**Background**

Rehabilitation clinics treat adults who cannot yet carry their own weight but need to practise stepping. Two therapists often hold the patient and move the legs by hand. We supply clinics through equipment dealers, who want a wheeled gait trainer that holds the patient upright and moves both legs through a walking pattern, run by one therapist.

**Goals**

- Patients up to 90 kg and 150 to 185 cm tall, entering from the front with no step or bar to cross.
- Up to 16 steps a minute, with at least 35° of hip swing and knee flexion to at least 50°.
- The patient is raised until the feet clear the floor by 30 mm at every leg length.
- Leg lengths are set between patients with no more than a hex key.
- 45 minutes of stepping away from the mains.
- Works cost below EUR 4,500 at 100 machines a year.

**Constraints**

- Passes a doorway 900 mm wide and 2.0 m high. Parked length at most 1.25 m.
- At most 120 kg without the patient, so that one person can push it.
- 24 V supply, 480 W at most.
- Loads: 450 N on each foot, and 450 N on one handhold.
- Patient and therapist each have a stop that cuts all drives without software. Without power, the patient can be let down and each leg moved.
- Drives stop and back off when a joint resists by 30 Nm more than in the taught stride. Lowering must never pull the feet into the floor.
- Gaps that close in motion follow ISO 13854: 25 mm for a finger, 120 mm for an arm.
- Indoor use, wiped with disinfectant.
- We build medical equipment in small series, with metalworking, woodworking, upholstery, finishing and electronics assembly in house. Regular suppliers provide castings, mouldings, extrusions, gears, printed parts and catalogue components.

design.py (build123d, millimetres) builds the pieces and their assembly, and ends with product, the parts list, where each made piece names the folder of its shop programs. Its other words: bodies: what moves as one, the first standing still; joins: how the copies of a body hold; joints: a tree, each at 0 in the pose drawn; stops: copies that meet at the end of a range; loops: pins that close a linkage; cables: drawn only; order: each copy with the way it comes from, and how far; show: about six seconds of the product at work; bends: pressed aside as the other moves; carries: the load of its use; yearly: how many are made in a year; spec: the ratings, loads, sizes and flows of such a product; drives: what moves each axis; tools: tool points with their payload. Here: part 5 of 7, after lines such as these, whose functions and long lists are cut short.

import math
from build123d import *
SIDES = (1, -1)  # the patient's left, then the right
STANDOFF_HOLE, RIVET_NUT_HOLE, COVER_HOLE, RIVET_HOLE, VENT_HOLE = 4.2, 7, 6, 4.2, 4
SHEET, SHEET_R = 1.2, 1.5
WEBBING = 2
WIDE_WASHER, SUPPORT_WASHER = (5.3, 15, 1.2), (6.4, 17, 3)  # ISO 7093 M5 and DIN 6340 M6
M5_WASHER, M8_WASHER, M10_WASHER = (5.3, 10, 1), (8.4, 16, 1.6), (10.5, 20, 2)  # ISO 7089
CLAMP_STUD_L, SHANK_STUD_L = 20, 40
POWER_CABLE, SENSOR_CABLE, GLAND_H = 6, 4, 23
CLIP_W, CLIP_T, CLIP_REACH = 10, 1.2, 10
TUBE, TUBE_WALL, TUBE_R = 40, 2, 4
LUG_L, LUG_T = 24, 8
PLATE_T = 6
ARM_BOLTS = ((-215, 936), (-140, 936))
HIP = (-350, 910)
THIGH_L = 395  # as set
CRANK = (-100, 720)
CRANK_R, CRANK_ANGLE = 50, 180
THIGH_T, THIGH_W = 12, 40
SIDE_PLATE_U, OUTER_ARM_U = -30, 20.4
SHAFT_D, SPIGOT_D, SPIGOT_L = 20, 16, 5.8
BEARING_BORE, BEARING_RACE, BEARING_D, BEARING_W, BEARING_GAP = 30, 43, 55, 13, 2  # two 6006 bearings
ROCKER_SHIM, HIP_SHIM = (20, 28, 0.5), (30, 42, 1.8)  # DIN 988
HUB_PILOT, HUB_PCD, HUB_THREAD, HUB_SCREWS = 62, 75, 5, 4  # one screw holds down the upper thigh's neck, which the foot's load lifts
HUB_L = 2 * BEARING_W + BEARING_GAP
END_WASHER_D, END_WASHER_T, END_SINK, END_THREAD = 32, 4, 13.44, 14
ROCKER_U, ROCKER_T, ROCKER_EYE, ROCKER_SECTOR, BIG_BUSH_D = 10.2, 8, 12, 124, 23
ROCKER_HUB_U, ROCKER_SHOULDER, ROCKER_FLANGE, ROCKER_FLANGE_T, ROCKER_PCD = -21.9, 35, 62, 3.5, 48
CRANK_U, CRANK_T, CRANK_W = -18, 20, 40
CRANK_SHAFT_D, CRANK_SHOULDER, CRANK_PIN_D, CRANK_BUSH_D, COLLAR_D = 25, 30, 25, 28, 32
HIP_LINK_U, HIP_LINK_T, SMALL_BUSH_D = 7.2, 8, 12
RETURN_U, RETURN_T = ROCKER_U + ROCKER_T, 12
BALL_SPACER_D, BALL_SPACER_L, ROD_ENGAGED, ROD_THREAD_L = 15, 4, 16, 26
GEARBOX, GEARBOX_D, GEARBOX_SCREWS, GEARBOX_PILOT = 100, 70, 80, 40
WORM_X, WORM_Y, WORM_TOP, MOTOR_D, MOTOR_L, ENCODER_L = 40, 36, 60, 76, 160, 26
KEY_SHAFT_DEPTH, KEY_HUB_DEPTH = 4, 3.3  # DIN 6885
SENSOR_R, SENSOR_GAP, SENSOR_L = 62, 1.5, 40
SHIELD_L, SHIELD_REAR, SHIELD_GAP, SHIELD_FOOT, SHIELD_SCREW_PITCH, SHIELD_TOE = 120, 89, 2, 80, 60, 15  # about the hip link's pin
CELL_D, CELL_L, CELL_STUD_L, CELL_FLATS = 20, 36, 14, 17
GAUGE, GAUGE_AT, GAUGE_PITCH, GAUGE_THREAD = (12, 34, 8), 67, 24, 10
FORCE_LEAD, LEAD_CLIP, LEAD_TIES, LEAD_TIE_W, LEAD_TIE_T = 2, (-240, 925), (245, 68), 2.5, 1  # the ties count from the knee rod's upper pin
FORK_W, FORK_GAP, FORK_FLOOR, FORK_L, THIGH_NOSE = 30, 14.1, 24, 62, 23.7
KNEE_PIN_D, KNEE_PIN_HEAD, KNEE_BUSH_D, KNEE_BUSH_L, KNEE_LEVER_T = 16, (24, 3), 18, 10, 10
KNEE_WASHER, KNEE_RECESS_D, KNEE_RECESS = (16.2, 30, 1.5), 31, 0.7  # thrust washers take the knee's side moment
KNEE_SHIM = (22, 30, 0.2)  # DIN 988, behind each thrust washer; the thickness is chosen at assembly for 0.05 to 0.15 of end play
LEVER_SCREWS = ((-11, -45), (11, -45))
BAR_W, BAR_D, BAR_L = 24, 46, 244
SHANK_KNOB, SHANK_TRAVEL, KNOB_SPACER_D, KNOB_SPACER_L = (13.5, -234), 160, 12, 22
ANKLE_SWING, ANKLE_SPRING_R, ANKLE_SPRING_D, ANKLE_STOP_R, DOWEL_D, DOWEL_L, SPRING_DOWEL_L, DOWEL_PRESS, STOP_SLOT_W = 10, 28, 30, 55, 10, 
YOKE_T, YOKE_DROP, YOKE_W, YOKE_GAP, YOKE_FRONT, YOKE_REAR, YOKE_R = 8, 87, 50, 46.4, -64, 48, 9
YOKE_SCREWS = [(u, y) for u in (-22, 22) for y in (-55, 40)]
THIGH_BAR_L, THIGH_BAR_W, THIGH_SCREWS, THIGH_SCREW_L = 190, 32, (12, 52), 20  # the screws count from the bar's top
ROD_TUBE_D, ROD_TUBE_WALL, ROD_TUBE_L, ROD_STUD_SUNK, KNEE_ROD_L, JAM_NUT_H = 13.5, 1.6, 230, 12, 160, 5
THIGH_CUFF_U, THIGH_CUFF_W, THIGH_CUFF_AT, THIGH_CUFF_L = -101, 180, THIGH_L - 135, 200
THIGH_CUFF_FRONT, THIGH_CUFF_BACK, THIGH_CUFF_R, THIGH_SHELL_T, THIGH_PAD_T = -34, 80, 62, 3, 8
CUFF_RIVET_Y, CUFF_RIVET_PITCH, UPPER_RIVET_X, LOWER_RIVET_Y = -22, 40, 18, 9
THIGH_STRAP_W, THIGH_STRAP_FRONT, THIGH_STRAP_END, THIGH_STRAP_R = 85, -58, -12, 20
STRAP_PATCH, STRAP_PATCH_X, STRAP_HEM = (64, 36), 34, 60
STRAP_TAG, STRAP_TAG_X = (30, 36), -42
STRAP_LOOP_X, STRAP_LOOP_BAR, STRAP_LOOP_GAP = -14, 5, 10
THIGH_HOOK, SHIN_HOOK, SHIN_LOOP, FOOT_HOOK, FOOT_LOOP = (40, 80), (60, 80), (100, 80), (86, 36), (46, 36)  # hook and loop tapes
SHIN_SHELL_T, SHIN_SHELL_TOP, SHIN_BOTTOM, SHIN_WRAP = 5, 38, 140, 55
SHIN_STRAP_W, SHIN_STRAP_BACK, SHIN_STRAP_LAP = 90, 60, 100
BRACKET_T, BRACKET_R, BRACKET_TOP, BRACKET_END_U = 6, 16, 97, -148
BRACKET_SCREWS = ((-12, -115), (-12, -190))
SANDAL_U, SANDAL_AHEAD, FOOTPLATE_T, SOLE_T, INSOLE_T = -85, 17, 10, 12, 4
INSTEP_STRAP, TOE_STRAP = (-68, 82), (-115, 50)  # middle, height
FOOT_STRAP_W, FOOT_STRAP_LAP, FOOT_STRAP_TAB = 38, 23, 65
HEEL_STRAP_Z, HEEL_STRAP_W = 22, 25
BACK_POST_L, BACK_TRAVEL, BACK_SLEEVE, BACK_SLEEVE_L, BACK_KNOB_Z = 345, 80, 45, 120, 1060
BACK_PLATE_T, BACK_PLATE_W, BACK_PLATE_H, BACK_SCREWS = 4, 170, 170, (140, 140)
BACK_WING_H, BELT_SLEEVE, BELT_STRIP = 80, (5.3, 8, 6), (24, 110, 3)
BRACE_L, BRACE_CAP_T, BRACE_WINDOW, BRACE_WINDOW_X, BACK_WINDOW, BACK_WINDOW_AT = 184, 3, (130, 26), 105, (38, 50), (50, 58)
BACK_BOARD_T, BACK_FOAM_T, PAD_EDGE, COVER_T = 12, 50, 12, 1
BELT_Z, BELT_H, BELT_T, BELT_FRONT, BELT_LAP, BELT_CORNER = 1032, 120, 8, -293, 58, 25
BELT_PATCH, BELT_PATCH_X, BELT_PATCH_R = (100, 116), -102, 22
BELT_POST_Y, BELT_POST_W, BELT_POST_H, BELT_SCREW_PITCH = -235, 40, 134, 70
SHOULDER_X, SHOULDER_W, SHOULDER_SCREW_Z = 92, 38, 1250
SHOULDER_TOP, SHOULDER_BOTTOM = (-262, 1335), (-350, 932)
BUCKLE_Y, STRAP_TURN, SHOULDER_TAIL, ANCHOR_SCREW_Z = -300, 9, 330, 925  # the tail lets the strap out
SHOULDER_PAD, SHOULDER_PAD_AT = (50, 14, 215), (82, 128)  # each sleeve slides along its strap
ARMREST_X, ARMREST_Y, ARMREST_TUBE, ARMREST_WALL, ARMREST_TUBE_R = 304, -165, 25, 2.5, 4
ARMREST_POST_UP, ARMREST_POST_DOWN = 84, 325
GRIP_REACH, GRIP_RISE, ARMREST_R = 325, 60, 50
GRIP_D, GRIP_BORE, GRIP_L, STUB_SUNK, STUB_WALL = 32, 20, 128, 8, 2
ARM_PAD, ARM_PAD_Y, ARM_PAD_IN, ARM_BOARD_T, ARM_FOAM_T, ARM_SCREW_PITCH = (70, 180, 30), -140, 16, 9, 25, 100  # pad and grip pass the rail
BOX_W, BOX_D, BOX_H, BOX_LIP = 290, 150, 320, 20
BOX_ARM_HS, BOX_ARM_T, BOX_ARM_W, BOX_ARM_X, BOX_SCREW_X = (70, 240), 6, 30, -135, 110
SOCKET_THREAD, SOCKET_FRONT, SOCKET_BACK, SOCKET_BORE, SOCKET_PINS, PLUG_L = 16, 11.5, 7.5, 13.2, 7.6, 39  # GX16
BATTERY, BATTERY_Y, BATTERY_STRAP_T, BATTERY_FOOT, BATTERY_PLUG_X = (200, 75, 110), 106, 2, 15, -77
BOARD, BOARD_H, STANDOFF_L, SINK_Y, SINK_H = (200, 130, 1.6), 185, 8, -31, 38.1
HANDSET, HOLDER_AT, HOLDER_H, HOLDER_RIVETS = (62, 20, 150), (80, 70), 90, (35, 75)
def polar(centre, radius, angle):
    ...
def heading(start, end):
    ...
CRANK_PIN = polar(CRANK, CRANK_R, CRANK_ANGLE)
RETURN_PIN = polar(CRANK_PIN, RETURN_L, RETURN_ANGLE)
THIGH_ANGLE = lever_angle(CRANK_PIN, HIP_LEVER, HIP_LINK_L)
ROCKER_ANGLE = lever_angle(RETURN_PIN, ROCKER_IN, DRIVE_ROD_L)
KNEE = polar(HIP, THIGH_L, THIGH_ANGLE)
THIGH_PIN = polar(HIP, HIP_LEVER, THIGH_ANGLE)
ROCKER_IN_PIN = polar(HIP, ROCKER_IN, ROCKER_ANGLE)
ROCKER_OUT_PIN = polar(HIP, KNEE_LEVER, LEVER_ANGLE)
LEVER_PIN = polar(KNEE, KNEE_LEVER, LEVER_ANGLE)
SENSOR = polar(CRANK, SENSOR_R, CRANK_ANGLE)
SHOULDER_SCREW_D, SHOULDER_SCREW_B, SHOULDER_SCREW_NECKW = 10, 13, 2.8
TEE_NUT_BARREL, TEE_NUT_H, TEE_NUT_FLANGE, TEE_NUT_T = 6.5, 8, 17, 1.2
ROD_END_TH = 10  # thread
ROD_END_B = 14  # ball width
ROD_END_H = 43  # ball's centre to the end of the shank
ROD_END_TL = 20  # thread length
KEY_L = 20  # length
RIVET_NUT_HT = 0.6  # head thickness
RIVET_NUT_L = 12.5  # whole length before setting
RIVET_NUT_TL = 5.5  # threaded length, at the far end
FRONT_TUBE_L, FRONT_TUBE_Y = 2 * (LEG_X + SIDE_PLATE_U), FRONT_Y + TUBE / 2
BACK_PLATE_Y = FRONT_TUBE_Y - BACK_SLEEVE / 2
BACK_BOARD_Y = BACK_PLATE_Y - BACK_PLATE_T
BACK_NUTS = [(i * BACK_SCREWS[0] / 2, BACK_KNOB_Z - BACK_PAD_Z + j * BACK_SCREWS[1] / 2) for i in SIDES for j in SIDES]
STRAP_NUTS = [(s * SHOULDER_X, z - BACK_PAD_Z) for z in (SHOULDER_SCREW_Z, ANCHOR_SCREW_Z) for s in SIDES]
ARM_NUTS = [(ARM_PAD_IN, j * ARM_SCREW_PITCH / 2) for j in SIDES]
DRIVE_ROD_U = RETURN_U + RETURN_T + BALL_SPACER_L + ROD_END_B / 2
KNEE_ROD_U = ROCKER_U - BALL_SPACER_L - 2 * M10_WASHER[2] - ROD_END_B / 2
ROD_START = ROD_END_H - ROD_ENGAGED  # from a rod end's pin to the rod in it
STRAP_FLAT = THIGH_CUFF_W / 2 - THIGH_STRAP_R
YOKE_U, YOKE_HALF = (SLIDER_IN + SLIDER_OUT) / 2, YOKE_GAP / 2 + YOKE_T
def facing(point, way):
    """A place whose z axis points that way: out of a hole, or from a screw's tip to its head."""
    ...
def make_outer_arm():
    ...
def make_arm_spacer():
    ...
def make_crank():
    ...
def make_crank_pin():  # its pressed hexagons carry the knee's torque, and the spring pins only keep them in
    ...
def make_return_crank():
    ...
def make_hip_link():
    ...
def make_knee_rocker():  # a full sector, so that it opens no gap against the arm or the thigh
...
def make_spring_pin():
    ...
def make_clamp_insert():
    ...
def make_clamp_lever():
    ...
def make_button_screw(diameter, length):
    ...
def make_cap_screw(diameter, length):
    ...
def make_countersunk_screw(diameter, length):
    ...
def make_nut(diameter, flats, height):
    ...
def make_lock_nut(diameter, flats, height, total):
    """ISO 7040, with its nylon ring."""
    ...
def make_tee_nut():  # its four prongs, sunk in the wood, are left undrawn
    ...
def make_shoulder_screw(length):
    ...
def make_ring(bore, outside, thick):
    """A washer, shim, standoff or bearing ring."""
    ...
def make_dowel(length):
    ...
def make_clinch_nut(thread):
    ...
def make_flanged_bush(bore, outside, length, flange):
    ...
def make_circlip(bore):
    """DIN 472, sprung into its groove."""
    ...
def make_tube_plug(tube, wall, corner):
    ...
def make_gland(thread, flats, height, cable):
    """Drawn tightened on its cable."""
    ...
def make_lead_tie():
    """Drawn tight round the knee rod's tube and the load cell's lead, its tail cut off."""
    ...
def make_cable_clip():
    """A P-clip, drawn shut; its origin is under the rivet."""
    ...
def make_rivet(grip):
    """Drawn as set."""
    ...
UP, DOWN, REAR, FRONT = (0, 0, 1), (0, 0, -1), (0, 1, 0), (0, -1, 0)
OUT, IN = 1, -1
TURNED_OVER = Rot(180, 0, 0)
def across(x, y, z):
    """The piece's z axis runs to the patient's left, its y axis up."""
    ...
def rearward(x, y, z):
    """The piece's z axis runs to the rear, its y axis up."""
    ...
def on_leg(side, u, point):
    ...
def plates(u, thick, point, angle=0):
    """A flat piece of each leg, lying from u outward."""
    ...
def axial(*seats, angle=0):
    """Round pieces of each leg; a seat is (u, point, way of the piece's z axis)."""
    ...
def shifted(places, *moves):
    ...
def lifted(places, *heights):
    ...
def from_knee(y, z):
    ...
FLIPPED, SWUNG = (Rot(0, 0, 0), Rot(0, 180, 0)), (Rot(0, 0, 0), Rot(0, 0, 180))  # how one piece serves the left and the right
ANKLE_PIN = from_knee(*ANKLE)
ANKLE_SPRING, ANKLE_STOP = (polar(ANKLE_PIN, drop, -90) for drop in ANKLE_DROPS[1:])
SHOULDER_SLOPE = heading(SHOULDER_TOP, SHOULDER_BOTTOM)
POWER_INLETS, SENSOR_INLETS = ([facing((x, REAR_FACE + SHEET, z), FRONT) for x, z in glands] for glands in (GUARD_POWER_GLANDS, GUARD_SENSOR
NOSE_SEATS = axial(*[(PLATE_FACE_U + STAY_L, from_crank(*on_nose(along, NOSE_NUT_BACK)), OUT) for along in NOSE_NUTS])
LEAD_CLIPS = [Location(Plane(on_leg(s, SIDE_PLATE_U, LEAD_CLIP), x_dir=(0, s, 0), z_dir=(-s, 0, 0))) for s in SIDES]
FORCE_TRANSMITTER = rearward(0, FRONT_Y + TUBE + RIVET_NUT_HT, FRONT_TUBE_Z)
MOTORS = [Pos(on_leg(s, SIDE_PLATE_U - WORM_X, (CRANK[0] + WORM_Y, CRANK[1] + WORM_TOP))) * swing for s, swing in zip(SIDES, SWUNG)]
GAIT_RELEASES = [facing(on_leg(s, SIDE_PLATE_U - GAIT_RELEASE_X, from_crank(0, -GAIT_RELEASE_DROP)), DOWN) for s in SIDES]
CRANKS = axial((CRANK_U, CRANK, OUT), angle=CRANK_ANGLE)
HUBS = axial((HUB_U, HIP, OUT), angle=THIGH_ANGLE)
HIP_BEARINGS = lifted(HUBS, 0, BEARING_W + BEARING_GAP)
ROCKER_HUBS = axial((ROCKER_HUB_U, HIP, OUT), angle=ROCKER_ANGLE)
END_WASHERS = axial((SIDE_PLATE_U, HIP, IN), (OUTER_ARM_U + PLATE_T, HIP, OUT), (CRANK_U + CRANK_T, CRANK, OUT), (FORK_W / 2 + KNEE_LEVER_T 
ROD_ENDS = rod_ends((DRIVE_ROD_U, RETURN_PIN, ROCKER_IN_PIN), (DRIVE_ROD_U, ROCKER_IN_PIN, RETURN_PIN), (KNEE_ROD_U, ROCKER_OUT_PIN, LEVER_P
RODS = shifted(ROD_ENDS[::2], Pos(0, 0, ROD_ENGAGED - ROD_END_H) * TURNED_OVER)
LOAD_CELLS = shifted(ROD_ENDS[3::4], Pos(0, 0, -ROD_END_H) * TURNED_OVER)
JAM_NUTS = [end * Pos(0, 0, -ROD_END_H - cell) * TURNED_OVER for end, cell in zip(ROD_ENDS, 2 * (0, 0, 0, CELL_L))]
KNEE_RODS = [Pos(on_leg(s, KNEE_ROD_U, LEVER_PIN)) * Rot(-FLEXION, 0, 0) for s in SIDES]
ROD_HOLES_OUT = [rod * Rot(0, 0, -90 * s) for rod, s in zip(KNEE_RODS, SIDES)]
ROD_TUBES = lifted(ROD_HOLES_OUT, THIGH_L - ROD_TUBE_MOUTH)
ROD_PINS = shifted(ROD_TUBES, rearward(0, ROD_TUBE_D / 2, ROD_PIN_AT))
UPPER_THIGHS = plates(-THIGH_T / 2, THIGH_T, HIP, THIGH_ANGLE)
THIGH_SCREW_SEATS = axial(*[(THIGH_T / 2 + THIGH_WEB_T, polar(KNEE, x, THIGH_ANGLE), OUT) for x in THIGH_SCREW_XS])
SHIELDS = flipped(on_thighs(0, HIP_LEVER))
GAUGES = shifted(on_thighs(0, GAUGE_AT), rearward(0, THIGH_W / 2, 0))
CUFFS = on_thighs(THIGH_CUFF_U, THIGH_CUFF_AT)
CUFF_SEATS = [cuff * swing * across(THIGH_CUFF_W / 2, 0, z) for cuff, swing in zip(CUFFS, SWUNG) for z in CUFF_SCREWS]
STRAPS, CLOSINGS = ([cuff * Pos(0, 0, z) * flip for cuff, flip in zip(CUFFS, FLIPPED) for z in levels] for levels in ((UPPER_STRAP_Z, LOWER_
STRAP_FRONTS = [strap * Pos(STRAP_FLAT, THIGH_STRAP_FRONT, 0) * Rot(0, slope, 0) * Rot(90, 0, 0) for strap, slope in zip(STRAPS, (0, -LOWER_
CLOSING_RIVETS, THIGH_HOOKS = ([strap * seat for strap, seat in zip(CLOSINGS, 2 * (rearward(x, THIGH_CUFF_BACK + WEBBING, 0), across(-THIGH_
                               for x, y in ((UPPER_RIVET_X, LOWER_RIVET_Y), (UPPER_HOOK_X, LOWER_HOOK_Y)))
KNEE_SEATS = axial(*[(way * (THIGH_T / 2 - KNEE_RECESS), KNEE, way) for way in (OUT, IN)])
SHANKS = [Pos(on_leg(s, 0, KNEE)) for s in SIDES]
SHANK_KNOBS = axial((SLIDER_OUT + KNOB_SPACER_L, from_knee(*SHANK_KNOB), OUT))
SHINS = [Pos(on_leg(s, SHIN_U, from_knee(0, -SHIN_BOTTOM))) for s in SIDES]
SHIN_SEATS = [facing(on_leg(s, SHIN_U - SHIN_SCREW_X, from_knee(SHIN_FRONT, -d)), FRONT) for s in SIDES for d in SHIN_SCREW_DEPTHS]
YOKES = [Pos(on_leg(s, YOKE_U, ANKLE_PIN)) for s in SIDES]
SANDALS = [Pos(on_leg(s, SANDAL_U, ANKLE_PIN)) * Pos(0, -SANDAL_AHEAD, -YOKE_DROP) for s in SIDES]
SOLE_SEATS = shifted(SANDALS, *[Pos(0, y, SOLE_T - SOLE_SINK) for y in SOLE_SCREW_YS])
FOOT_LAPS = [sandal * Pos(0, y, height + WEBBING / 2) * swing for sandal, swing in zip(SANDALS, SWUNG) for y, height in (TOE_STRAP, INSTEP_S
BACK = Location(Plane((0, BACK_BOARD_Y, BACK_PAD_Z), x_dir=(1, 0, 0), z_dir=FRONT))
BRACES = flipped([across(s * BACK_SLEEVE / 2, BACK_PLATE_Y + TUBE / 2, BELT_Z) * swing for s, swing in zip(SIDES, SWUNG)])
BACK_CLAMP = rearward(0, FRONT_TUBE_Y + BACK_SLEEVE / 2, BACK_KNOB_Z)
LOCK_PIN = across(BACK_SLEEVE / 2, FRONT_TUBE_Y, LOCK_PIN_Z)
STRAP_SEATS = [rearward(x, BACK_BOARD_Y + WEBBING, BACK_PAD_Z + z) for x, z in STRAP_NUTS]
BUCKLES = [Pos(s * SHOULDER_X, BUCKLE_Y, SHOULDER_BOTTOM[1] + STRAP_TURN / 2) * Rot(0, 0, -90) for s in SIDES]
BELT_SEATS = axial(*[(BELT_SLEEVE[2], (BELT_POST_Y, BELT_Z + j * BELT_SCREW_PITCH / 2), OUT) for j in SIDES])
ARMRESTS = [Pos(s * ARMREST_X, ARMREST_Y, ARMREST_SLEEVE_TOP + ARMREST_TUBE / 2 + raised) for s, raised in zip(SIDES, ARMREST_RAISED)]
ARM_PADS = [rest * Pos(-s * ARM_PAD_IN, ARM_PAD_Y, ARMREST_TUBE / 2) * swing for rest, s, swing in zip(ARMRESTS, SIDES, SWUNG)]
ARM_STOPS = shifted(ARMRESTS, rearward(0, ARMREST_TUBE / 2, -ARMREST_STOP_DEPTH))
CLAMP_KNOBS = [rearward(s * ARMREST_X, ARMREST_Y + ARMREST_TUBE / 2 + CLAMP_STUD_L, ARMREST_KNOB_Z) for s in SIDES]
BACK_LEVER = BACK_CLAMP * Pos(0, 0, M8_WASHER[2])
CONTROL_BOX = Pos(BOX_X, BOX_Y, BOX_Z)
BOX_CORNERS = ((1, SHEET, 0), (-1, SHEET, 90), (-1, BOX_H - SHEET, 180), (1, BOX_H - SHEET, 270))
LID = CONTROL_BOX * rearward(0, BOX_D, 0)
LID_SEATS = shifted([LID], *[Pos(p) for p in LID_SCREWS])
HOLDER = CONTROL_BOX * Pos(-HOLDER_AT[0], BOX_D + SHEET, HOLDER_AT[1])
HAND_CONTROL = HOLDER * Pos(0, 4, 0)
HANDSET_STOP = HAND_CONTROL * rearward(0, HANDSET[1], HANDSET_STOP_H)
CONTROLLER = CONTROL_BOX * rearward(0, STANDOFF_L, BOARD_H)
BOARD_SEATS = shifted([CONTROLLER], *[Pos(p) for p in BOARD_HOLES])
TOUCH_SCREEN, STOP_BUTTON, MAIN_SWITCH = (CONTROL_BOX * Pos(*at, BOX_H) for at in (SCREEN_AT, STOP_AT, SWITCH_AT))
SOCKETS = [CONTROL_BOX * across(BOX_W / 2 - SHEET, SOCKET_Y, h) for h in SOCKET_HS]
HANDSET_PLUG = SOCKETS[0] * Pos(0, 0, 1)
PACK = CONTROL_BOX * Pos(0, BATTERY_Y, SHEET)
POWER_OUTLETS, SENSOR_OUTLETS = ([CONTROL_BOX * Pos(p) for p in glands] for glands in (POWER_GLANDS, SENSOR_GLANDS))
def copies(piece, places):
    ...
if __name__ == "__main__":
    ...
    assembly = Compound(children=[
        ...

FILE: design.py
        *copies(make_button_screw(4, 6), lifted(NOSE_SEATS, SHEET)),  # Guard side screw
        FORCE_TRANSMITTER * make_force_transmitter(),  # Force transmitter-1
        *copies(make_cable_clip(), LEAD_CLIPS),  # Lead clip
        *copies(make_button_screw(4, 8), lifted(LEAD_CLIPS, 2 * CLIP_T)),  # Lead clip screw

        Pos(on_leg(1, SIDE_PLATE_U, CRANK)) * make_left_gearbox(),  # Left gearbox-1
        Pos(on_leg(-1, SIDE_PLATE_U, CRANK)) * make_right_gearbox(),  # Right gearbox-1
        *copies(make_gait_motor(), MOTORS),  # Gait motor
        *copies(make_motor_encoder(), lifted(MOTORS, MOTOR_L)),  # Motor encoder
        *copies(make_output_shaft(), CRANKS),  # Output shaft
        *copies(make_gait_release(), GAIT_RELEASES),  # Gait release
        *copies(make_button_screw(8, 16), axial(*[(SIDE_PLATE_U + PLATE_T, (CRANK[0] + i * GEARBOX_SCREWS / 2, CRANK[1] + j * GEARBOX_SCREWS / 2), OUT) for i in SIDES for j in SIDES])),  # Gearbox screw
        *copies(make_home_sensor(), axial((CRANK_U - SENSOR_GAP, SENSOR, OUT))),  # Home sensor
        *copies(make_nut(8, 13, 4), axial((SIDE_PLATE_U, SENSOR, IN))),  # Sensor nut
        *copies(make_crank(), CRANKS),  # Crank
        *copies(make_key(), shifted(CRANKS, Pos(CRANK_SHAFT_D / 2 - KEY_SHAFT_DEPTH, 0, KEY_L / 2) * Rot(0, 90, 0))),  # Crank key
        *copies(make_crank_pin(), shifted(CRANKS, Pos(CRANK_R, 0, 0))),  # Crank pin
        *copies(make_spring_pin(), [Pos(on_leg(s, u, polar(CRANK_PIN, CRANK_W / 2, 90))) for s in SIDES for u in (CRANK_U + CRANK_T / 2, RETURN_U + RETURN_T / 2)]),  # Spring pin
        *copies(make_return_crank(), plates(RETURN_U, RETURN_T, CRANK_PIN)),  # Return crank
        *copies(make_hip_link(), plates(HIP_LINK_U, HIP_LINK_T, CRANK_PIN, heading(CRANK_PIN, THIGH_PIN))),  # Hip link
        *copies(make_knee_rocker(), plates(ROCKER_U, ROCKER_T, HIP, ROCKER_ANGLE)),  # Knee rocker
        *copies(make_rocker_hub(), ROCKER_HUBS),  # Rocker hub
        *copies(make_countersunk_screw(5, 12), axial(*[(ROCKER_U - ROCKER_FLANGE_T, polar(HIP, ROCKER_PCD / 2, ROCKER_ANGLE + a), IN) for a in range(45, 360, 90)])),  # Rocker hub screw
        *copies(make_flanged_bush(SHAFT_D, BIG_BUSH_D, 11.5, 30), axial((ROCKER_HUB_U, HIP, IN), (ROCKER_U + ROCKER_T, HIP, OUT))),  # Big bush
        *copies(make_flanged_bush(CRANK_PIN_D, CRANK_BUSH_D, 11.5, 35), axial((HIP_LINK_U, CRANK_PIN, IN))),  # Crank bush
        *copies(make_flanged_bush(SHOULDER_SCREW_D, SMALL_BUSH_D, 9, 18), axial((HIP_LINK_U, THIGH_PIN, IN), *[(YOKE_U - way * YOKE_GAP / 2, ANKLE_PIN, way) for way in (OUT, IN)])),  # Small bush
        *copies(make_shoulder_screw(10), axial((THIGH_T / 2, THIGH_PIN, OUT))),  # Shoulder screw
        *copies(make_drive_rod(), RODS[::2]),  # Drive rod
        *copies(make_knee_rod_stud(), RODS[1::2]),  # Knee rod stud
        *copies(make_knee_rod_tube(), ROD_TUBES),  # Knee rod tube
        *copies(make_knee_rod(), lifted(ROD_HOLES_OUT, ROD_START + CELL_L)),  # Knee rod
        *copies(make_knee_rod_pin(), ROD_PINS),  # Knee rod pin
        *copies(make_rod_end_body(), ROD_ENDS),  # Rod end
        *copies(make_rod_end_ball(), ROD_ENDS),  # Rod end ball
        *copies(make_nut(10, 16, JAM_NUT_H), JAM_NUTS),  # Jam nut
        *copies(make_knee_load_cell(), LOAD_CELLS),  # Knee load cell

        *copies(make_lead_tie(), [rod * Pos(0, 0, THIGH_L - tie) * flip for rod, flip in zip(KNEE_RODS, FLIPPED) for tie in LEAD_TIES]),  # Lead tie
        *copies(make_ball_spacer(), axial((RETURN_U + RETURN_T, RETURN_PIN, OUT), (ROCKER_U, ROCKER_OUT_PIN, IN))),  # Ball spacer
        *copies(make_rocker_spacer(), axial((RETURN_U, ROCKER_IN_PIN, OUT))),  # Rocker spacer
        *copies(make_lever_spacer(), axial((FORK_W / 2, LEVER_PIN, IN))),  # Lever spacer
        *copies(make_ring(*M10_WASHER), lifted(axial((ROCKER_U - BALL_SPACER_L, ROCKER_OUT_PIN, IN)), 0, M10_WASHER[2])),  # Rod washer
        *copies(make_button_screw(10, 30), axial((DRIVE_ROD_U + ROD_END_B / 2, RETURN_PIN, OUT), (KNEE_ROD_U - ROD_END_B / 2, ROCKER_OUT_PIN, IN))),  # Rod screw
        *copies(make_button_screw(10, 40), axial((DRIVE_ROD_U + ROD_END_B / 2, ROCKER_IN_PIN, OUT))),  # Rocker screw
        *copies(make_button_screw(10, 35), axial((KNEE_ROD_U - ROD_END_B / 2, LEVER_PIN, IN))),  # Knee rod screw

        *copies(make_hip_shaft(), axial((SIDE_PLATE_U + PLATE_T - SPIGOT_L, HIP, OUT))),  # Hip shaft
        *copies(make_end_washer(), END_WASHERS),  # End washer
        *copies(make_countersunk_screw(6, 16), lifted(END_WASHERS, END_WASHER_T)),  # End screw
        *copies(make_outer_arm(), plates(OUTER_ARM_U, PLATE_T, HIP)),  # Outer arm
        *copies(make_arm_spacer(), axial(*[(OUTER_ARM_U, bolt, IN) for bolt in ARM_BOLTS])),  # Arm spacer
        *copies(make_button_screw(8, 70), axial(*[(OUTER_ARM_U + PLATE_T, bolt, OUT) for bolt in ARM_BOLTS])),  # Arm bolt
        *copies(make_lock_nut(8, 13, 6.8, 9.2), axial(*[(SIDE_PLATE_U, bolt, IN) for bolt in ARM_BOLTS])),  # Arm nut
        *copies(make_hip_hub(), HUBS),  # Hip hub
        *copies(make_ring(BEARING_BORE, BEARING_RACE, BEARING_W), HIP_BEARINGS),  # Hip bearing inner ring
        *copies(make_ring(BEARING_RACE, BEARING_D, BEARING_W), HIP_BEARINGS),  # Hip bearing outer ring
        *copies(make_ring(*HIP_SHIM[:2], BEARING_GAP), lifted(HUBS, BEARING_W)),  # Bearing spacer
        *copies(make_ring(*HIP_SHIM), lifted(HUBS, -HIP_SHIM[2])),  # Hip shim
        *copies(make_circlip(BEARING_D), lifted(HUBS, BEARING_W)),  # Hub circlip
        *copies(make_ring(*ROCKER_SHIM), axial((SIDE_PLATE_U + PLATE_T, HIP, OUT), (OUTER_ARM_U, HIP, IN))),  # Rocker shim
        *copies(make_button_screw(HUB_THREAD, 25), shifted(HUBS, *[Pos(*polar((0, 0), HUB_PCD / 2, a), HUB_L) for a in range(0, 360, 360 // HUB_SCREWS)])),  # Hub screw
        UPPER_THIGHS[0] * make_left_upper_thigh(),  # Left upper thigh-1
        UPPER_THIGHS[1] * make_right_upper_thigh(),  # Right upper thigh-1
        *copies(make_thigh_bar(), plates(-THIGH_T / 2, THIGH_T, KNEE, THIGH_ANGLE)),  # Thigh bar
        *copies(make_button_screw(8, THIGH_SCREW_L), THIGH_SCREW_SEATS),  # Thigh screw
        *copies(make_knee_rod_shield(), SHIELDS),  # Knee rod shield
        *copies(make_button_screw(4, 10), shifted(SHIELDS, *[facing((-THIGH_T / 2 - SHEET, 0, j * SHIELD_SCREW_PITCH / 2), (-1, 0, 0)) for j in SIDES])),  # Shield screw
        *copies(make_hip_strain_sensor(), GAUGES),  # Hip strain sensor
        *copies(make_button_screw(4, 16), shifted(GAUGES, *[Pos(0, j * GAUGE_PITCH / 2, GAUGE[2]) for j in SIDES])),  # Strain sensor screw
        *copies(make_thigh_shell(), CUFFS),  # Thigh shell
        *copies(make_thigh_pad(), CUFFS),  # Thigh pad
        *copies(make_cuff_spacer(), CUFF_SEATS),  # Cuff spacer
        *copies(make_button_screw(6, 16), shifted(CUFF_SEATS, facing((0, 0, -THIGH_SHELL_T), DOWN))),  # Cuff screw
        *copies(make_upper_thigh_strap(), STRAPS[::2]),  # Upper thigh strap
        STRAPS[1] * make_left_lower_thigh_strap(),  # Left lower thigh strap-1
        STRAPS[3] * FLIPPED[1] * make_right_lower_thigh_strap(),  # Right lower thigh strap-1
        *copies(make_strap_patch(), shifted(STRAP_FRONTS, Pos(STRAP_PATCH_X - STRAP_FLAT, 0, WEBBING / 2))),  # Strap patch
        *copies(make_strap_loop(), shifted(CLOSINGS, Pos(STRAP_LOOP_X, THIGH_STRAP_FRONT + STRAP_TURN / 2, 0))),  # Strap loop
        *copies(make_upper_closing_strap(), CLOSINGS[::2]),  # Upper closing strap
        CLOSINGS[0] * rearward(STRAP_TAG_X, THIGH_STRAP_FRONT - 1.5 * WEBBING, 0) * make_strap_tag(),  # Strap tag-1
        *copies(make_lower_closing_strap(), CLOSINGS[1::2]),  # Lower closing strap
        *copies(make_thigh_hook_tape(), THIGH_HOOKS),  # Thigh hook tape
        *copies(make_rivet(THIGH_SHELL_T + WEBBING), shifted(STRAPS, *[across(THIGH_CUFF_W / 2 + WEBBING, CUFF_RIVET_Y, z) for z in rivet_pair(0)])),  # Strap rivet
        *copies(make_rivet(THIGH_SHELL_T + WEBBING), shifted(CLOSING_RIVETS, *[Pos(0, z) for z in rivet_pair(0)])),  # Closing strap rivet

        *copies(make_ring(KNEE_PIN_D + 0.03, KNEE_BUSH_D, KNEE_BUSH_L), axial((-KNEE_BUSH_L / 2, KNEE, OUT))),  # Knee bush
        *copies(make_ring(*KNEE_SHIM), KNEE_SEATS),  # Knee shim
        *copies(make_ring(*KNEE_WASHER), lifted(KNEE_SEATS, KNEE_SHIM[2])),  # Knee washer
        *copies(make_knee_pin(), axial((FORK_W / 2 + KNEE_LEVER_T, KNEE, IN))),  # Knee pin
        *copies(make_shank_bar(), SHANKS),  # Shank bar
        *copies(make_knee_lever(), plates(FORK_W / 2, KNEE_LEVER_T, KNEE)),  # Knee lever
        *copies(make_button_screw(8, 25), axial(*[(FORK_W / 2 + KNEE_LEVER_T, from_knee(*at), OUT) for at in LEVER_SCREWS])),  # Lever screw
        SHANKS[0] * make_left_lower_shank(),  # Left lower shank-1
        SHANKS[1] * make_right_lower_shank(),  # Right lower shank-1
        *copies(make_knob_spacer(), lifted(SHANK_KNOBS, -KNOB_SPACER_L)),  # Knob spacer
        *copies(make_star_knob(), SHANK_KNOBS),  # Shank knob
        *copies(make_knob_stud(SHANK_STUD_L), SHANK_KNOBS),  # Shank knob stud
        SHANKS[0] * make_left_shin_bracket(),  # Left shin bracket-1
        SHANKS[1] * make_right_shin_bracket(),  # Right shin bracket-1
        *copies(make_button_screw(6, 20), axial(*[(BAR_W / 2 + BRACKET_T, from_knee(*at), OUT) for at in BRACKET_SCREWS])),  # Bracket screw
        *copies(make_shin_shell(), SHINS),  # Shin shell
        *copies(make_shin_liner(), SHINS),  # Shin liner
        *copies(make_shin_strap(), SHINS),  # Shin strap
        *copies(make_shin_loop_tape(), shifted(SHINS, rearward(0, SHIN_STRAP_BACK + WEBBING / 2, SHIN_STRAP_W / 2))),  # Shin loop tape
        *copies(make_shin_hook_tape(), shifted(SHINS, rearward((SHIN_STRAP_LAP - SHIN_HOOK[0]) / 2, SHIN_STRAP_BACK + 1.5 * WEBBING, SHIN_STRAP_W / 2))),  # Shin hook tape
        *copies(make_countersunk_screw(5, 25), shifted(SHIN_SEATS, facing((0, 0, -SHIN_SHELL_T), DOWN))),  # Shin screw
        *copies(make_ring(*M5_WASHER), lifted(SHIN_SEATS, WEBBING + BRACKET_T)),  # Shin washer
        *copies(make_lock_nut(5, 8, 4.7, 6.2), lifted(SHIN_SEATS, WEBBING + BRACKET_T + M5_WASHER[2])),  # Shin nut

        *copies(make_ankle_yoke(), YOKES),  # Ankle yoke
        *copies(make_ankle_spring(), axial((YOKE_U + YOKE_GAP / 2, ANKLE_SPRING, OUT))),  # Ankle spring
        *copies(make_dowel(DOWEL_L), axial(*[(YOKE_U + DOWEL_L / 2, at, IN) for at in (ANKLE_PIN, ANKLE_STOP)])),  # Ankle dowel
        *copies(make_dowel(SPRING_DOWEL_L), axial((YOKE_U + DOWEL_L / 2, ANKLE_SPRING, IN))),  # Centring dowel
        *copies(make_footplate(), [sandal * Pos(0, 0, -FOOTPLATE_T / 2) * flip for sandal, flip in zip(SANDALS, FLIPPED)]),  # Footplate
        *copies(make_button_screw(6, 16), shifted(YOKES, *[Pos(u, y, YOKE_T - YOKE_DROP) for u, y in YOKE_SCREWS])),  # Yoke screw
        *copies(make_sole(), SANDALS),  # Sole
        *copies(make_ring(*WIDE_WASHER), SOLE_SEATS),  # Sole washer
        *copies(make_button_screw(5, 16), lifted(SOLE_SEATS, WIDE_WASHER[2])),  # Sole screw
        *copies(make_insole(), lifted(SANDALS, SOLE_T)),  # Insole
        *copies(make_toe_strap(), [sandal * Pos(0, TOE_STRAP[0], 0) * swing for sandal, swing in zip(SANDALS, SWUNG)]),  # Toe strap
        *copies(make_instep_strap(), [sandal * Pos(0, INSTEP_STRAP[0], 0) * swing for sandal, swing in zip(SANDALS, SWUNG)]),  # Instep strap
        *copies(make_foot_loop_tape(), FOOT_LAPS),  # Foot loop tape
        *copies(make_foot_hook_tape(), shifted(FOOT_LAPS, Pos(FOOT_STRAP_LAP - FOOT_HOOK[0] / 2, 0, WEBBING))),  # Foot hook tape
        *copies(make_heel_strap(), lifted(SANDALS, HEEL_STRAP_Z)),  # Heel strap

        Pos(0, FRONT_TUBE_Y, BACK_KNOB_Z - BACK_SLEEVE_L / 2) * make_back_sleeve(),  # Back sleeve-1
        rearward(0, FRONT_TUBE_Y + TUBE / 2 - TUBE_WALL - LUG_T, BACK_KNOB_Z) * make_clamp_plate(),  # Clamp plate-1
        BACK_CLAMP * make_ring(*M8_WASHER),  # Lever washer-1
        BACK_LEVER * make_clamp_insert(),  # Back lever stud-1
        BACK_LEVER * make_clamp_lever(),  # Back lever-1
        LOCK_PIN * make_lock_pin(),  # Lock pin-1
        *copies(make_star_knob(), CLAMP_KNOBS),  # Clamp knob
        *copies(make_knob_stud(CLAMP_STUD_L), CLAMP_KNOBS),  # Clamp knob stud
        Pos(0, BACK_PLATE_Y, BELT_Z) * make_back_plate(),  # Back plate-1
        *copies(make_wing_brace(), BRACES),  # Wing brace
        *copies(make_brace_cap(), lifted(BRACES, BRACE_L)),  # Brace cap
        BACK * make_back_board(),  # Back board-1
        BACK * Pos(0, 0, BACK_BOARD_T) * make_back_foam(),  # Back foam-1
        BACK * make_back_cover(),  # Back cover-1
        *copies(make_tee_nut(), [BACK * Pos(x, y, BACK_BOARD_T) for x, y in BACK_NUTS + STRAP_NUTS]),  # Back tee nut
        *copies(make_button_screw(5, 16), [BACK * facing((x, y, -BACK_PLATE_T), DOWN) for x, y in BACK_NUTS] + lifted(STRAP_SEATS, WIDE_WASHER[2])),  # Back screw
        *copies(make_shoulder_strap(), [Pos(s * SHOULDER_X, BACK_BOARD_Y, SHOULDER_SCREW_Z) for s in SIDES]),  # Shoulder strap
        *copies(make_anchor_strap(), [Pos(s * SHOULDER_X, BACK_BOARD_Y, ANCHOR_SCREW_Z) for s in SIDES]),  # Anchor strap
        *copies(make_buckle_socket(), BUCKLES),  # Buckle socket
        *copies(make_buckle_plug(), BUCKLES),  # Buckle plug
        *copies(make_shoulder_sleeve(), [Pos(s * SHOULDER_X, *polar(SHOULDER_TOP, at, SHOULDER_SLOPE)) * Rot(SHOULDER_SLOPE - 90, 0, 0) * swing for s, at, swing in zip(SIDES, SHOULDER_PAD_AT, SWUNG)]),  # Shoulder sleeve
        Pos(0, BELT_POST_Y, BELT_Z) * make_outer_belt_flap(),  # Outer belt flap-1
        Pos(0, BELT_POST_Y, BELT_Z) * FLIPPED[1] * make_inner_belt_flap(),  # Inner belt flap-1
        rearward(0, BELT_FRONT, BELT_Z) * make_hook_tape(),  # Hook tape-1
        rearward(BELT_PATCH_X, BELT_FRONT, BELT_Z) * make_belt_patch(),  # Belt patch-1
        *copies(make_belt_strip(), plates(BELT_SLEEVE[2], BELT_STRIP[2], (BELT_POST_Y, BELT_Z))),  # Belt strip
        *copies(make_ring(*WIDE_WASHER), STRAP_SEATS),  # Harness washer
        *copies(make_clinch_nut(5), shifted(BELT_SEATS, facing((0, 0, -BELT_SLEEVE[2] - BACK_PLATE_T), DOWN))),  # Belt nut
        *copies(make_ring(*BELT_SLEEVE), lifted(BELT_SEATS, -BELT_SLEEVE[2])),  # Belt sleeve
        *copies(make_button_screw(5, 16), lifted(BELT_SEATS, BELT_STRIP[2])),  # Belt screw

        *copies(make_armrest_post(), lifted(ARMRESTS, -ARMREST_POST_DOWN)),  # Armrest post
        *copies(make_armrest_tube(), shifted(ARMRESTS, Pos(0, -ARMREST_TUBE / 2, 0))),  # Armrest tube
        *copies(make_grip_stub(), shifted(ARMRESTS, Pos(0, -GRIP_REACH, GRIP_RISE - STUB_SUNK))),  # Grip stub
        *copies(make_grip(), shifted(ARMRESTS, Pos(0, -GRIP_REACH, GRIP_RISE))),  # Grip
        *copies(make_tube_plug(ARMREST_TUBE, ARMREST_WALL, ARMREST_TUBE_R), shifted(ARMRESTS, Pos(0, 0, ARMREST_POST_UP), Pos(0, 0, -ARMREST_POST_DOWN) * TURNED_OVER)),  # Armrest plug
        *copies(make_rivet_nut(), ARM_STOPS),  # Armrest rivet nut
        *copies(make_cap_screw(5, 12), lifted(ARM_STOPS, RIVET_NUT_HT)),  # Armrest stop screw
        *copies(make_arm_board(), ARM_PADS),  # Arm board
        *copies(make_arm_foam(), lifted(ARM_PADS, ARM_BOARD_T)),  # Arm foam
        *copies(make_arm_cover(), ARM_PADS),  # Arm cover
        *copies(make_tee_nut(), shifted(ARM_PADS, *[Pos(x, y, ARM_BOARD_T) for x, y in ARM_NUTS])),  # Arm tee nut
        *copies(make_button_screw(5, 35), shifted(ARM_PADS, *[facing((x, y, -ARMREST_TUBE), DOWN) for x, y in ARM_NUTS])),  # Arm pad screw

        CONTROL_BOX * make_control_box(),  # Control box-1
        *copies(make_box_angle(), [CONTROL_BOX * rearward(s * (BOX_W / 2 - SHEET), BOX_D / 2, z) * Rot(0, 0, turn) for s, z, turn in BOX_CORNERS]),  # Box angle
        *copies(make_button_screw(6, 8), [CONTROL_BOX * rearward(s * BOX_SCREW_X, SHEET, h) for h in BOX_ARM_HS for s in SIDES]),  # Box screw
        LID * make_box_lid(),  # Box lid-1
        *copies(make_clinch_nut(4), shifted(LID_SEATS, facing((0, 0, -SHEET), DOWN))),  # Lid clinch nut
        *copies(make_button_screw(4, 8), lifted(LID_SEATS, SHEET)),  # Lid screw
        CONTROLLER * make_controller_board(),  # Controller board-1
        *copies(make_ring(3, STANDOFF_HOLE, STANDOFF_L), lifted(BOARD_SEATS, -STANDOFF_L)),  # Standoff
        *copies(make_button_screw(3, 6), lifted(BOARD_SEATS, BOARD[2])),  # Board screw
        PACK * make_battery(),  # Battery-1
        PACK * make_battery_strap(),  # Battery strap-1
        *copies(make_clinch_nut(4), [PACK * Pos(s * (BATTERY[0] / 2 + BATTERY_FOOT), 0, BATTERY_STRAP_T) for s in SIDES]),  # Battery clinch nut
        *copies(make_button_screw(4, 6), [PACK * facing((s * (BATTERY[0] / 2 + BATTERY_FOOT), 0, -SHEET), DOWN) for s in SIDES]),  # Battery screw
        TOUCH_SCREEN * make_screen(),  # Touch screen-1
        STOP_BUTTON * make_stop_body(),  # Stop body-1
        STOP_BUTTON * make_stop_head(),  # Stop head-1
        STOP_BUTTON * make_stop_nut(),  # Stop nut-1
        STOP_BUTTON * make_stop_contacts(),  # Stop contacts-1
        MAIN_SWITCH * make_switch_housing(),  # Main switch-1
        MAIN_SWITCH * make_switch_rocker(),  # Switch rocker-1
        SOCKETS[0] * make_socket(6, 1),  # Handset socket-1
        SOCKETS[1] * make_socket(2, 2),  # Charger socket-1
        *copies(make_nut(SOCKET_THREAD, 18, 3), lifted(SOCKETS, SHEET)),  # Socket nut
        HANDSET_PLUG * make_handset_plug(),  # Handset plug-1
        *copies(make_gland(16, 19, GLAND_H, POWER_CABLE), shifted(POWER_OUTLETS + POWER_INLETS, TURNED_OVER)),  # Power gland
        *copies(make_nut(16, 22, 5), lifted(POWER_OUTLETS + POWER_INLETS, SHEET)),  # Power gland nut
        *copies(make_gland(12, 15, GLAND_H - 2, SENSOR_CABLE), shifted(SENSOR_OUTLETS + SENSOR_INLETS, TURNED_OVER)),  # Signal gland
        *copies(make_nut(12, 18, 5), lifted(SENSOR_OUTLETS + SENSOR_INLETS, SHEET)),  # Signal gland nut
        HOLDER * make_handset_holder(),  # Handset holder-1
        *copies(make_rivet(2 * SHEET), [HOLDER * rearward(0, SHEET, h) for h in HOLDER_RIVETS]),  # Holder rivet
        HAND_CONTROL * make_handset(),  # Handset-1
        HANDSET_STOP * make_handset_stop(),  # Handset stop-1
    ])


# The product
LEGS = ((1, 1, "left"), (2, -1, "right"))  # number of the copies, side, name
STRAP_TAGS = {1: ["Strap tag-1"], 2: []}
CORNERS = (1, 2, 3, 4)

X_AXIS = [1, 0, 0]
KNOB_OFF = 5400  # degrees that draw the stud out of the lower shank
THIGH_SCREW_OFF = 360 * THIGH_SCREW_L / 1.25  # and a screw out of the upper thigh
WHITE, BLACK, PALE = "white paint", "black paint", "#b4bbcb fabric"
STEEL, SHEET_STEEL, BAR_STEEL, ALUMINIUM, SHEET_ALUMINIUM = "mild steel S235", "steel DC01", "steel C45", "aluminium 6061-T6", "aluminium 5052-H32"
CASTOR = "swivel castor with brake, 75 x 30 PU, plate 77 x 67, 125 kg"
LIFT = "electric linear actuator for patient hoists 24 V, 6000 N, 5 mm/s, stroke 300, built-in length 690, with potentiometer and emergency lowering"
GEAR_MOTOR = "DC worm gearbox motor 24 V 180 W, 3000 rpm, 360:1, 101 Nm, self-locking, with Hall encoder and freewheel release"
ROD_END = "female rod end M10, right-hand, bore 10, 14 kN"
STOP = "mushroom emergency stop switch for a 22 mm hole, twist release, 2 NC, 24 V 3 A"
LEVER = "adjustable clamping lever M8 x 20, lever 78 mm, zinc"
SWITCH = "rectangular rocker switch 31 x 25, cut-out 28.5 x 22, 2-pole, 16 A"
BUCKLE = "side-release buckle for a 38 mm strap, with ladder lock"
HAND_UNIT = "wired hand control, ten keys 5 V, with a latching stop button 1 NC 24 V 1 A and a 2 m coiled lead"


def made(material, finish, *names, **words):
    return {name: {"folder": name.lower().replace(" ", "_"), "material": material, "finish": finish, **words} for name in names}


def bought(what, *names, **words):
    return {name: {"bought": what, **words} for name in names}


def thread(male, diameter, pitch, start, end):
    return {"male": male, "d": diameter, "pitch": pitch, "from": list(start), "to": list(end)}


def threaded(male, diameter, pitch, *spans):
    """Threads on the piece's own axis."""
    return [thread(male, diameter, pitch, (0, 0, start), (0, 0, end)) for start, end in spans]


def gearbox_threads(side):
    corners = [(i * GEARBOX_SCREWS / 2, j * GEARBOX_SCREWS / 2) for i in SIDES for j in SIDES]
    return [thread(False, 8, 1.25, (0, *corner), (-12 * side, *corner)) for corner in corners]


def every(name, last, first=1):
    return [f"{name}-{k}" for k in range(first, last + 1)]


def own(number, name, count):
    """The copies that belong to one leg or armrest."""
    return every(name, number * count, (number - 1) * count + 1)


def numbered(number, *names):
    return [f"{name}-{number}" for name in names]


def joined(how, piece, *others):
    return [[other, piece, how] for other in others]


def put(pieces, way=None, travel=60):
    pieces = [pieces] if isinstance(pieces, str) else list(pieces)
    return {"put": pieces, "from": list(way), "travel": travel} if way else {"put": pieces}


def laid(pieces, how):
    return {"put": list(pieces), "in_place": how}


def group(name, *steps):
    return {"group": name, "steps": list(steps)}


def hinge(name, on, moves, at, axis=X_AXIS, **words):
    return {"name": name, "type": "hinge", "on": on, "moves": moves, "at": list(at), "axis": list(axis), **words}


def slide(name, on, moves, at, axis, low, high, **words):
    return {"name": name, "type": "slide", "on": on, "moves": moves, "at": list(at), "axis": list(axis), "range": [low, high], **words}


def point(place, x=0, y=0, z=0):
    return [round(v, 2) for v in (place * Pos(x, y, z)).position]


SHOULDER_THREAD = threaded(True, 8, 1.25, (-SHOULDER_SCREW_NECKW, -SHOULDER_SCREW_B))
PIECES = {
    **made(STEEL, WHITE, "Runner", "Post", "Cable post", "Drop tube", "Cross member", "Cross tie", "Lift bearer", "Top beam", "Side rail", "Hand rail", "Front hoop", "Rear hoop", "Push handle", "Castor pad", "Support lug", "Lift foot", "Box arm"),
    **made(STEEL, WHITE, "Guide sleeve", "Carriage beam", "Lift lug", "Front tube", "Back post", "Outrigger", "Armrest sleeve", "Knob boss", "Outer arm", "Back sleeve", "Wing brace", "Brace cap", "Hip link", "Belt strip"),
    **made("structural steel S355", WHITE, "Side plate", "Back plate", "Knee rocker"),
    **made(SHEET_STEEL, WHITE, "Control box", "Box angle", "Handset holder"),
    **made(SHEET_ALUMINIUM, WHITE, "Header", "Header back", "Front panel", "Rear guard", "Left crank guard", "Right crank guard", "Left guard front", "Right guard front", "Knee rod shield", "Box lid"),
    **made(SHEET_ALUMINIUM, "aluminium", "Battery strap"),
    **made(STEEL, "zinc steel", "Clamp plate"),
    **made(STEEL, BLACK, "Knee lever"),
    **made(BAR_STEEL, "blackened steel", "Crank", "Crank pin", "Return crank", "Hip shaft", "Rocker hub", "Rocker spacer"),
    **made("hardened shaft steel", "chrome", "Guide rod"),
    **made("stainless steel 303", "stainless steel", "Drive rod", "Knee rod", "Ball spacer", "Lever spacer", "End washer", "Knee pin", "Knob spacer"),
    **made("stainless steel 304", "stainless steel", "Armrest post", "Armrest tube", "Grip stub"),
    **made(ALUMINIUM, WHITE, "Thigh bar"),
    **made(ALUMINIUM, "aluminium", "Rod support", "Lift spacer", "Arm spacer", "Guard stay", "Hip hub", "Cuff spacer", "Shank bar"),
    **made(SHEET_ALUMINIUM, BLACK, "Thigh shell"),
    **made(ALUMINIUM, BLACK, "Left lower shank", "Right lower shank", "Ankle yoke", "Footplate", "Left shin bracket", "Right shin bracket"),
    **made("ABS", "white plastic", "Shin shell"),
    **made("plywood", "plywood", "Back board", "Arm board"),
    **made("foam", "#d8d2b8 foam", "Back foam", "Arm foam"),
    **made("foam", "#4b4b55 foam", "Thigh pad"),
    **made("foam", "#b4bbcb foam", "Shin liner", "Shoulder sleeve"),
    **made("foam", "black foam", "Insole"),
    **made("rubber", "black rubber", "Sole", "Ankle spring"),
    **made("fabric", "black fabric", "Upper thigh strap", "Left lower thigh strap", "Right lower thigh strap", "Shin strap", "Toe strap", "Instep strap", "Heel strap", "Shoulder strap", "Anchor strap", "Strap patch", "Arm cover"),
    **made("fabric", "black fabric", "Upper closing strap", "Lower closing strap", "Thigh hook tape", "Shin loop tape", "Shin hook tape", "Foot loop tape", "Foot hook tape"),
    **made("fabric", PALE, "Outer belt flap", "Inner belt flap", "Hook tape", "Belt patch"),
    **made("fabric", "#80848c fabric", "Back cover", "Strap tag"),
    **made("FR4", "green plastic", "Controller board"),
    **made(ALUMINIUM, WHITE, "Left upper thigh", "Right upper thigh"),
    **made("stainless steel 304", "stainless steel", "Knee rod tube", "Knee rod stud"),
    **bought(CASTOR, "Castor plate", material="steel", finish="blackened steel", grams=153),
    **bought(CASTOR, "Castor fork", material="steel", finish="blackened steel", grams=232),
    **bought(CASTOR, "Castor wheel", material="rubber", finish="dark grey rubber", grams=104),
    **bought(CASTOR, "Castor pedal", material="steel", finish="blackened steel", grams=39),
    **bought(LIFT, "Lift housing", material="aluminium", finish="aluminium", grams=1424),
    **bought(LIFT, "Lift motor", material="steel", finish="light grey paint", grams=525),
    **bought(LIFT, "Lift rod", material="steel", finish="stainless steel", grams=1215),
    **bought(LIFT, "Lift release", material="PA6", finish="#c0281e plastic", grams=8),
    **bought(GEAR_MOTOR, "Left gearbox", material="aluminium", finish=BLACK, grams=1700, threads=gearbox_threads(1)),
    **bought(GEAR_MOTOR, "Right gearbox", material="aluminium", finish=BLACK, grams=1700, threads=gearbox_threads(-1)),
    **bought(GEAR_MOTOR, "Gait motor", material="steel", finish=BLACK, grams=2300),
    **bought(GEAR_MOTOR, "Motor encoder", material="ABS", finish="black plastic", grams=60),
    **bought(GEAR_MOTOR, "Output shaft", material="steel", finish="steel", grams=480, threads=threaded(False, 6, 1, (CRANK_T - 0.5, CRANK_T - END_THREAD))),
    **bought(GEAR_MOTOR, "Gait release", material="PA6", finish="#c0281e plastic", grams=8),
    **bought("in-line load cell 5 kN, tension and compression, M10 male and female, 5 V", "Knee load cell", material="stainless steel 304", finish="stainless steel", grams=70,
             threads=threaded(True, ROD_END_TH, 1.5, (0, -CELL_STUD_L)) + threaded(False, ROD_END_TH, 1.5, (CELL_L, CELL_L - ROD_END_TL))),
    **bought("screw-on strain sensor, full bridge, 1500 microstrain, 5 V", "Hip strain sensor", material="aluminium", finish="aluminium", grams=10),
    **bought("four-channel strain gauge transmitter 24 V 1 W, RS-485, 200 readings a second", "Force transmitter", material="ABS", finish="light grey plastic", grams=75),
    **bought("inductive proximity sensor M8 x 1, 24 V, NPN, 2 mm", "Home sensor", material="brass", finish="nickel", grams=12, threads=threaded(True, 8, 1, (0, -SENSOR_L))),
    **bought(ROD_END, "Rod end", material="steel", finish="zinc steel", grams=55, threads=threaded(False, ROD_END_TH, 1.5, (-ROD_END_H, ROD_END_TL - ROD_END_H))),
    **bought(ROD_END, "Rod end ball", material="steel", finish="chrome", grams=17),
    **bought("deep groove ball bearing 6006-2RS, 30 x 55 x 13, static 8.3 kN", "Hip bearing inner ring", material="steel", finish="steel", grams=52),
    **bought("deep groove ball bearing 6006-2RS, 30 x 55 x 13, static 8.3 kN", "Hip bearing outer ring", material="steel", finish="steel", grams=68),
    **bought("self-aligning super linear ball bush 25 x 40 x 58, with wipers, 3950 N", "Ball bush", material="steel", finish="steel", grams=130),
    **bought("bore circlip DIN 472 40 x 1.75, groove 42.5 x 1.85", "Sleeve circlip", material="spring steel", finish="blackened steel", grams=5, flexible=True),
    **bought("bore circlip DIN 472 55 x 2, groove 58 x 2.15", "Hub circlip", material="spring steel", finish="blackened steel", grams=8.3, flexible=True),
    **bought("flanged composite bush 20 x 23 x 11.5, flange 30", "Big bush", material="steel", finish="bronze", grams=12),
    **bought("flanged composite bush 25 x 28 x 11.5, flange 35", "Crank bush", material="steel", finish="bronze", grams=14.7),
    **bought("wrapped composite bush 16 x 18 x 10", "Knee bush", material="steel", finish="bronze", grams=4),
    **bought("composite thrust washer 16 x 30 x 1.5", "Knee washer", material="steel", finish="bronze", grams=5.6),
    **bought("flanged composite bush 10 x 12 x 9, flange 18", "Small bush", material="steel", finish="bronze", grams=3.4),
    **bought("shim ring 30 x 42 x 2, steel, DIN 988", "Bearing spacer", material="steel", finish="steel", grams=10.7),
    **bought("shim ring 30 x 42 x 1.8, steel, DIN 988", "Hip shim", material="steel", finish="steel", grams=9.6),
    **bought("shim ring 20 x 28 x 0.5, steel, DIN 988", "Rocker shim", material="steel", finish="steel", grams=1.2),
    **bought("shim ring 22 x 30 x 0.2, steel, DIN 988", "Knee shim", material="steel", finish="steel", grams=0.5),
    **bought("shoulder screw 10 x 10, M8, ISO 7379, 12.9", "Shoulder screw", material="steel", finish="blackened steel", grams=20.4, threads=SHOULDER_THREAD),
    **bought("shoulder screw 10 x 60, M8, ISO 7379, 12.9", "Lift head pin", material="steel", finish="blackened steel", grams=51.2, threads=SHOULDER_THREAD),
    **bought("shoulder screw 10 x 30, M8, ISO 7379, 12.9", "Lift foot pin", material="steel", finish="blackened steel", grams=32.7, threads=SHOULDER_THREAD),
    **bought("star knob 40, M8x40 stud, DIN 6336", "Shank knob", material="PA6", finish="black plastic", grams=16.5),
    **bought("star knob 40, M8x40 stud, DIN 6336", "Shank knob stud", material="steel", finish="zinc steel", grams=20.3, threads=threaded(True, 8, 1.25, (0, -SHANK_STUD_L))),
    **bought("star knob 40, M8x20 stud, DIN 6336", "Clamp knob", material="PA6", finish="black plastic", grams=16.5),
    **bought("star knob 40, M8x20 stud, DIN 6336", "Clamp knob stud", material="steel", finish="zinc steel", grams=13.6, threads=threaded(True, 8, 1.25, (0, -CLAMP_STUD_L))),
    **bought("square-ended parallel key DIN6885 B 8 x 7 x 20, steel C45", "Crank key", material="steel", finish="steel", grams=8.8),
    **bought("slotted spring pin ISO 8752 5 x 40, heavy duty, 17.54 kN", "Spring pin", material="spring steel", finish="blackened steel", grams=3.7),
    **bought("hardened dowel pin 10 m6 x 60, steel, ISO 8734", "Ankle dowel", material="steel", finish="steel", grams=37),
    **bought("hardened dowel pin 10 m6 x 22, steel, ISO 8734", "Centring dowel", material="steel", finish="steel", grams=13.5),
    **bought("blind rivet nut M5, reduced head, sheet 0.5-3, steel", "Header rivet nut", "Cover rivet nut", "Armrest rivet nut", material="steel", finish="zinc steel", grams=1.6,
             threads=threaded(False, 5, 0.8, (RIVET_NUT_HT + RIVET_NUT_TL - RIVET_NUT_L, RIVET_NUT_HT - RIVET_NUT_L))),
    **bought("pronged tee nut M5, barrel 6.5 x 8", "Back tee nut", "Arm tee nut", material="steel", finish="zinc steel", grams=2.7, threads=threaded(False, 5, 0.8, (TEE_NUT_T - TEE_NUT_H, TEE_NUT_T))),
    **bought("wide washer ISO 7093 M5, 5.3 x 15 x 1.2", "Sole washer", "Harness washer", "Beam washer", material="steel", finish="zinc steel", grams=1.5),
    **bought("hardened clamping washer DIN 6340 M6, 6.4 x 17 x 3", "Support washer", material="steel", finish="blackened steel", grams=4.6),
    **bought("tube end plug or cap, plug for tube 40 x 40 x 1-2.5", "Runner plug", "Base plug", "Back post plug", material="LDPE", finish="black plastic", grams=9),
    **bought("ribbed insert for square tube 25 x 25 x 2.5, LDPE", "Armrest plug", material="LDPE", finish="black plastic", grams=3.7),
    **bought("rubber grommet for a 16 mm hole, 16 x 12, 2 mm panel", "Post grommet", material="rubber", finish="black rubber", grams=1.3),
    **bought("cable tie 4.8 x 250, nylon, 220 N", "Cable tie", material="PA6", finish="white plastic", grams=1.4, flexible=True),
    **bought("cable tie 2.5 x 100, nylon, 80 N", "Lead tie", material="PA6", finish="black plastic", grams=0.2, flexible=True),
    **bought("nylon P-clip for a 4 mm cable", "Cable clip", "Lead clip", material="PA6", finish="black plastic", grams=0.5),
    **bought("round spacer M5 x 6, bore 5.3, outside 8, steel", "Belt sleeve", material="steel", finish="zinc steel", grams=1.3),
    **bought(BUCKLE, "Buckle socket", material="acetal (POM)", finish="black plastic", grams=6.4),
    **bought(BUCKLE, "Buckle plug", material="acetal (POM)", finish="black plastic", grams=5.6),
    **bought("rectangular strap loop 86 x 10 for an 85 mm strap, acetal", "Strap loop", material="acetal (POM)", finish="black plastic", grams=9.3),
    **bought("ball lock pin 8 x 45, round handle, stainless, 28 kN double shear", "Lock pin", material="stainless steel 304", finish="stainless steel", grams=33),
    **bought("ball lock pin 5 x 15, round handle, stainless, 10 kN double shear", "Knee rod pin", material="stainless steel 304", finish="stainless steel", grams=12),
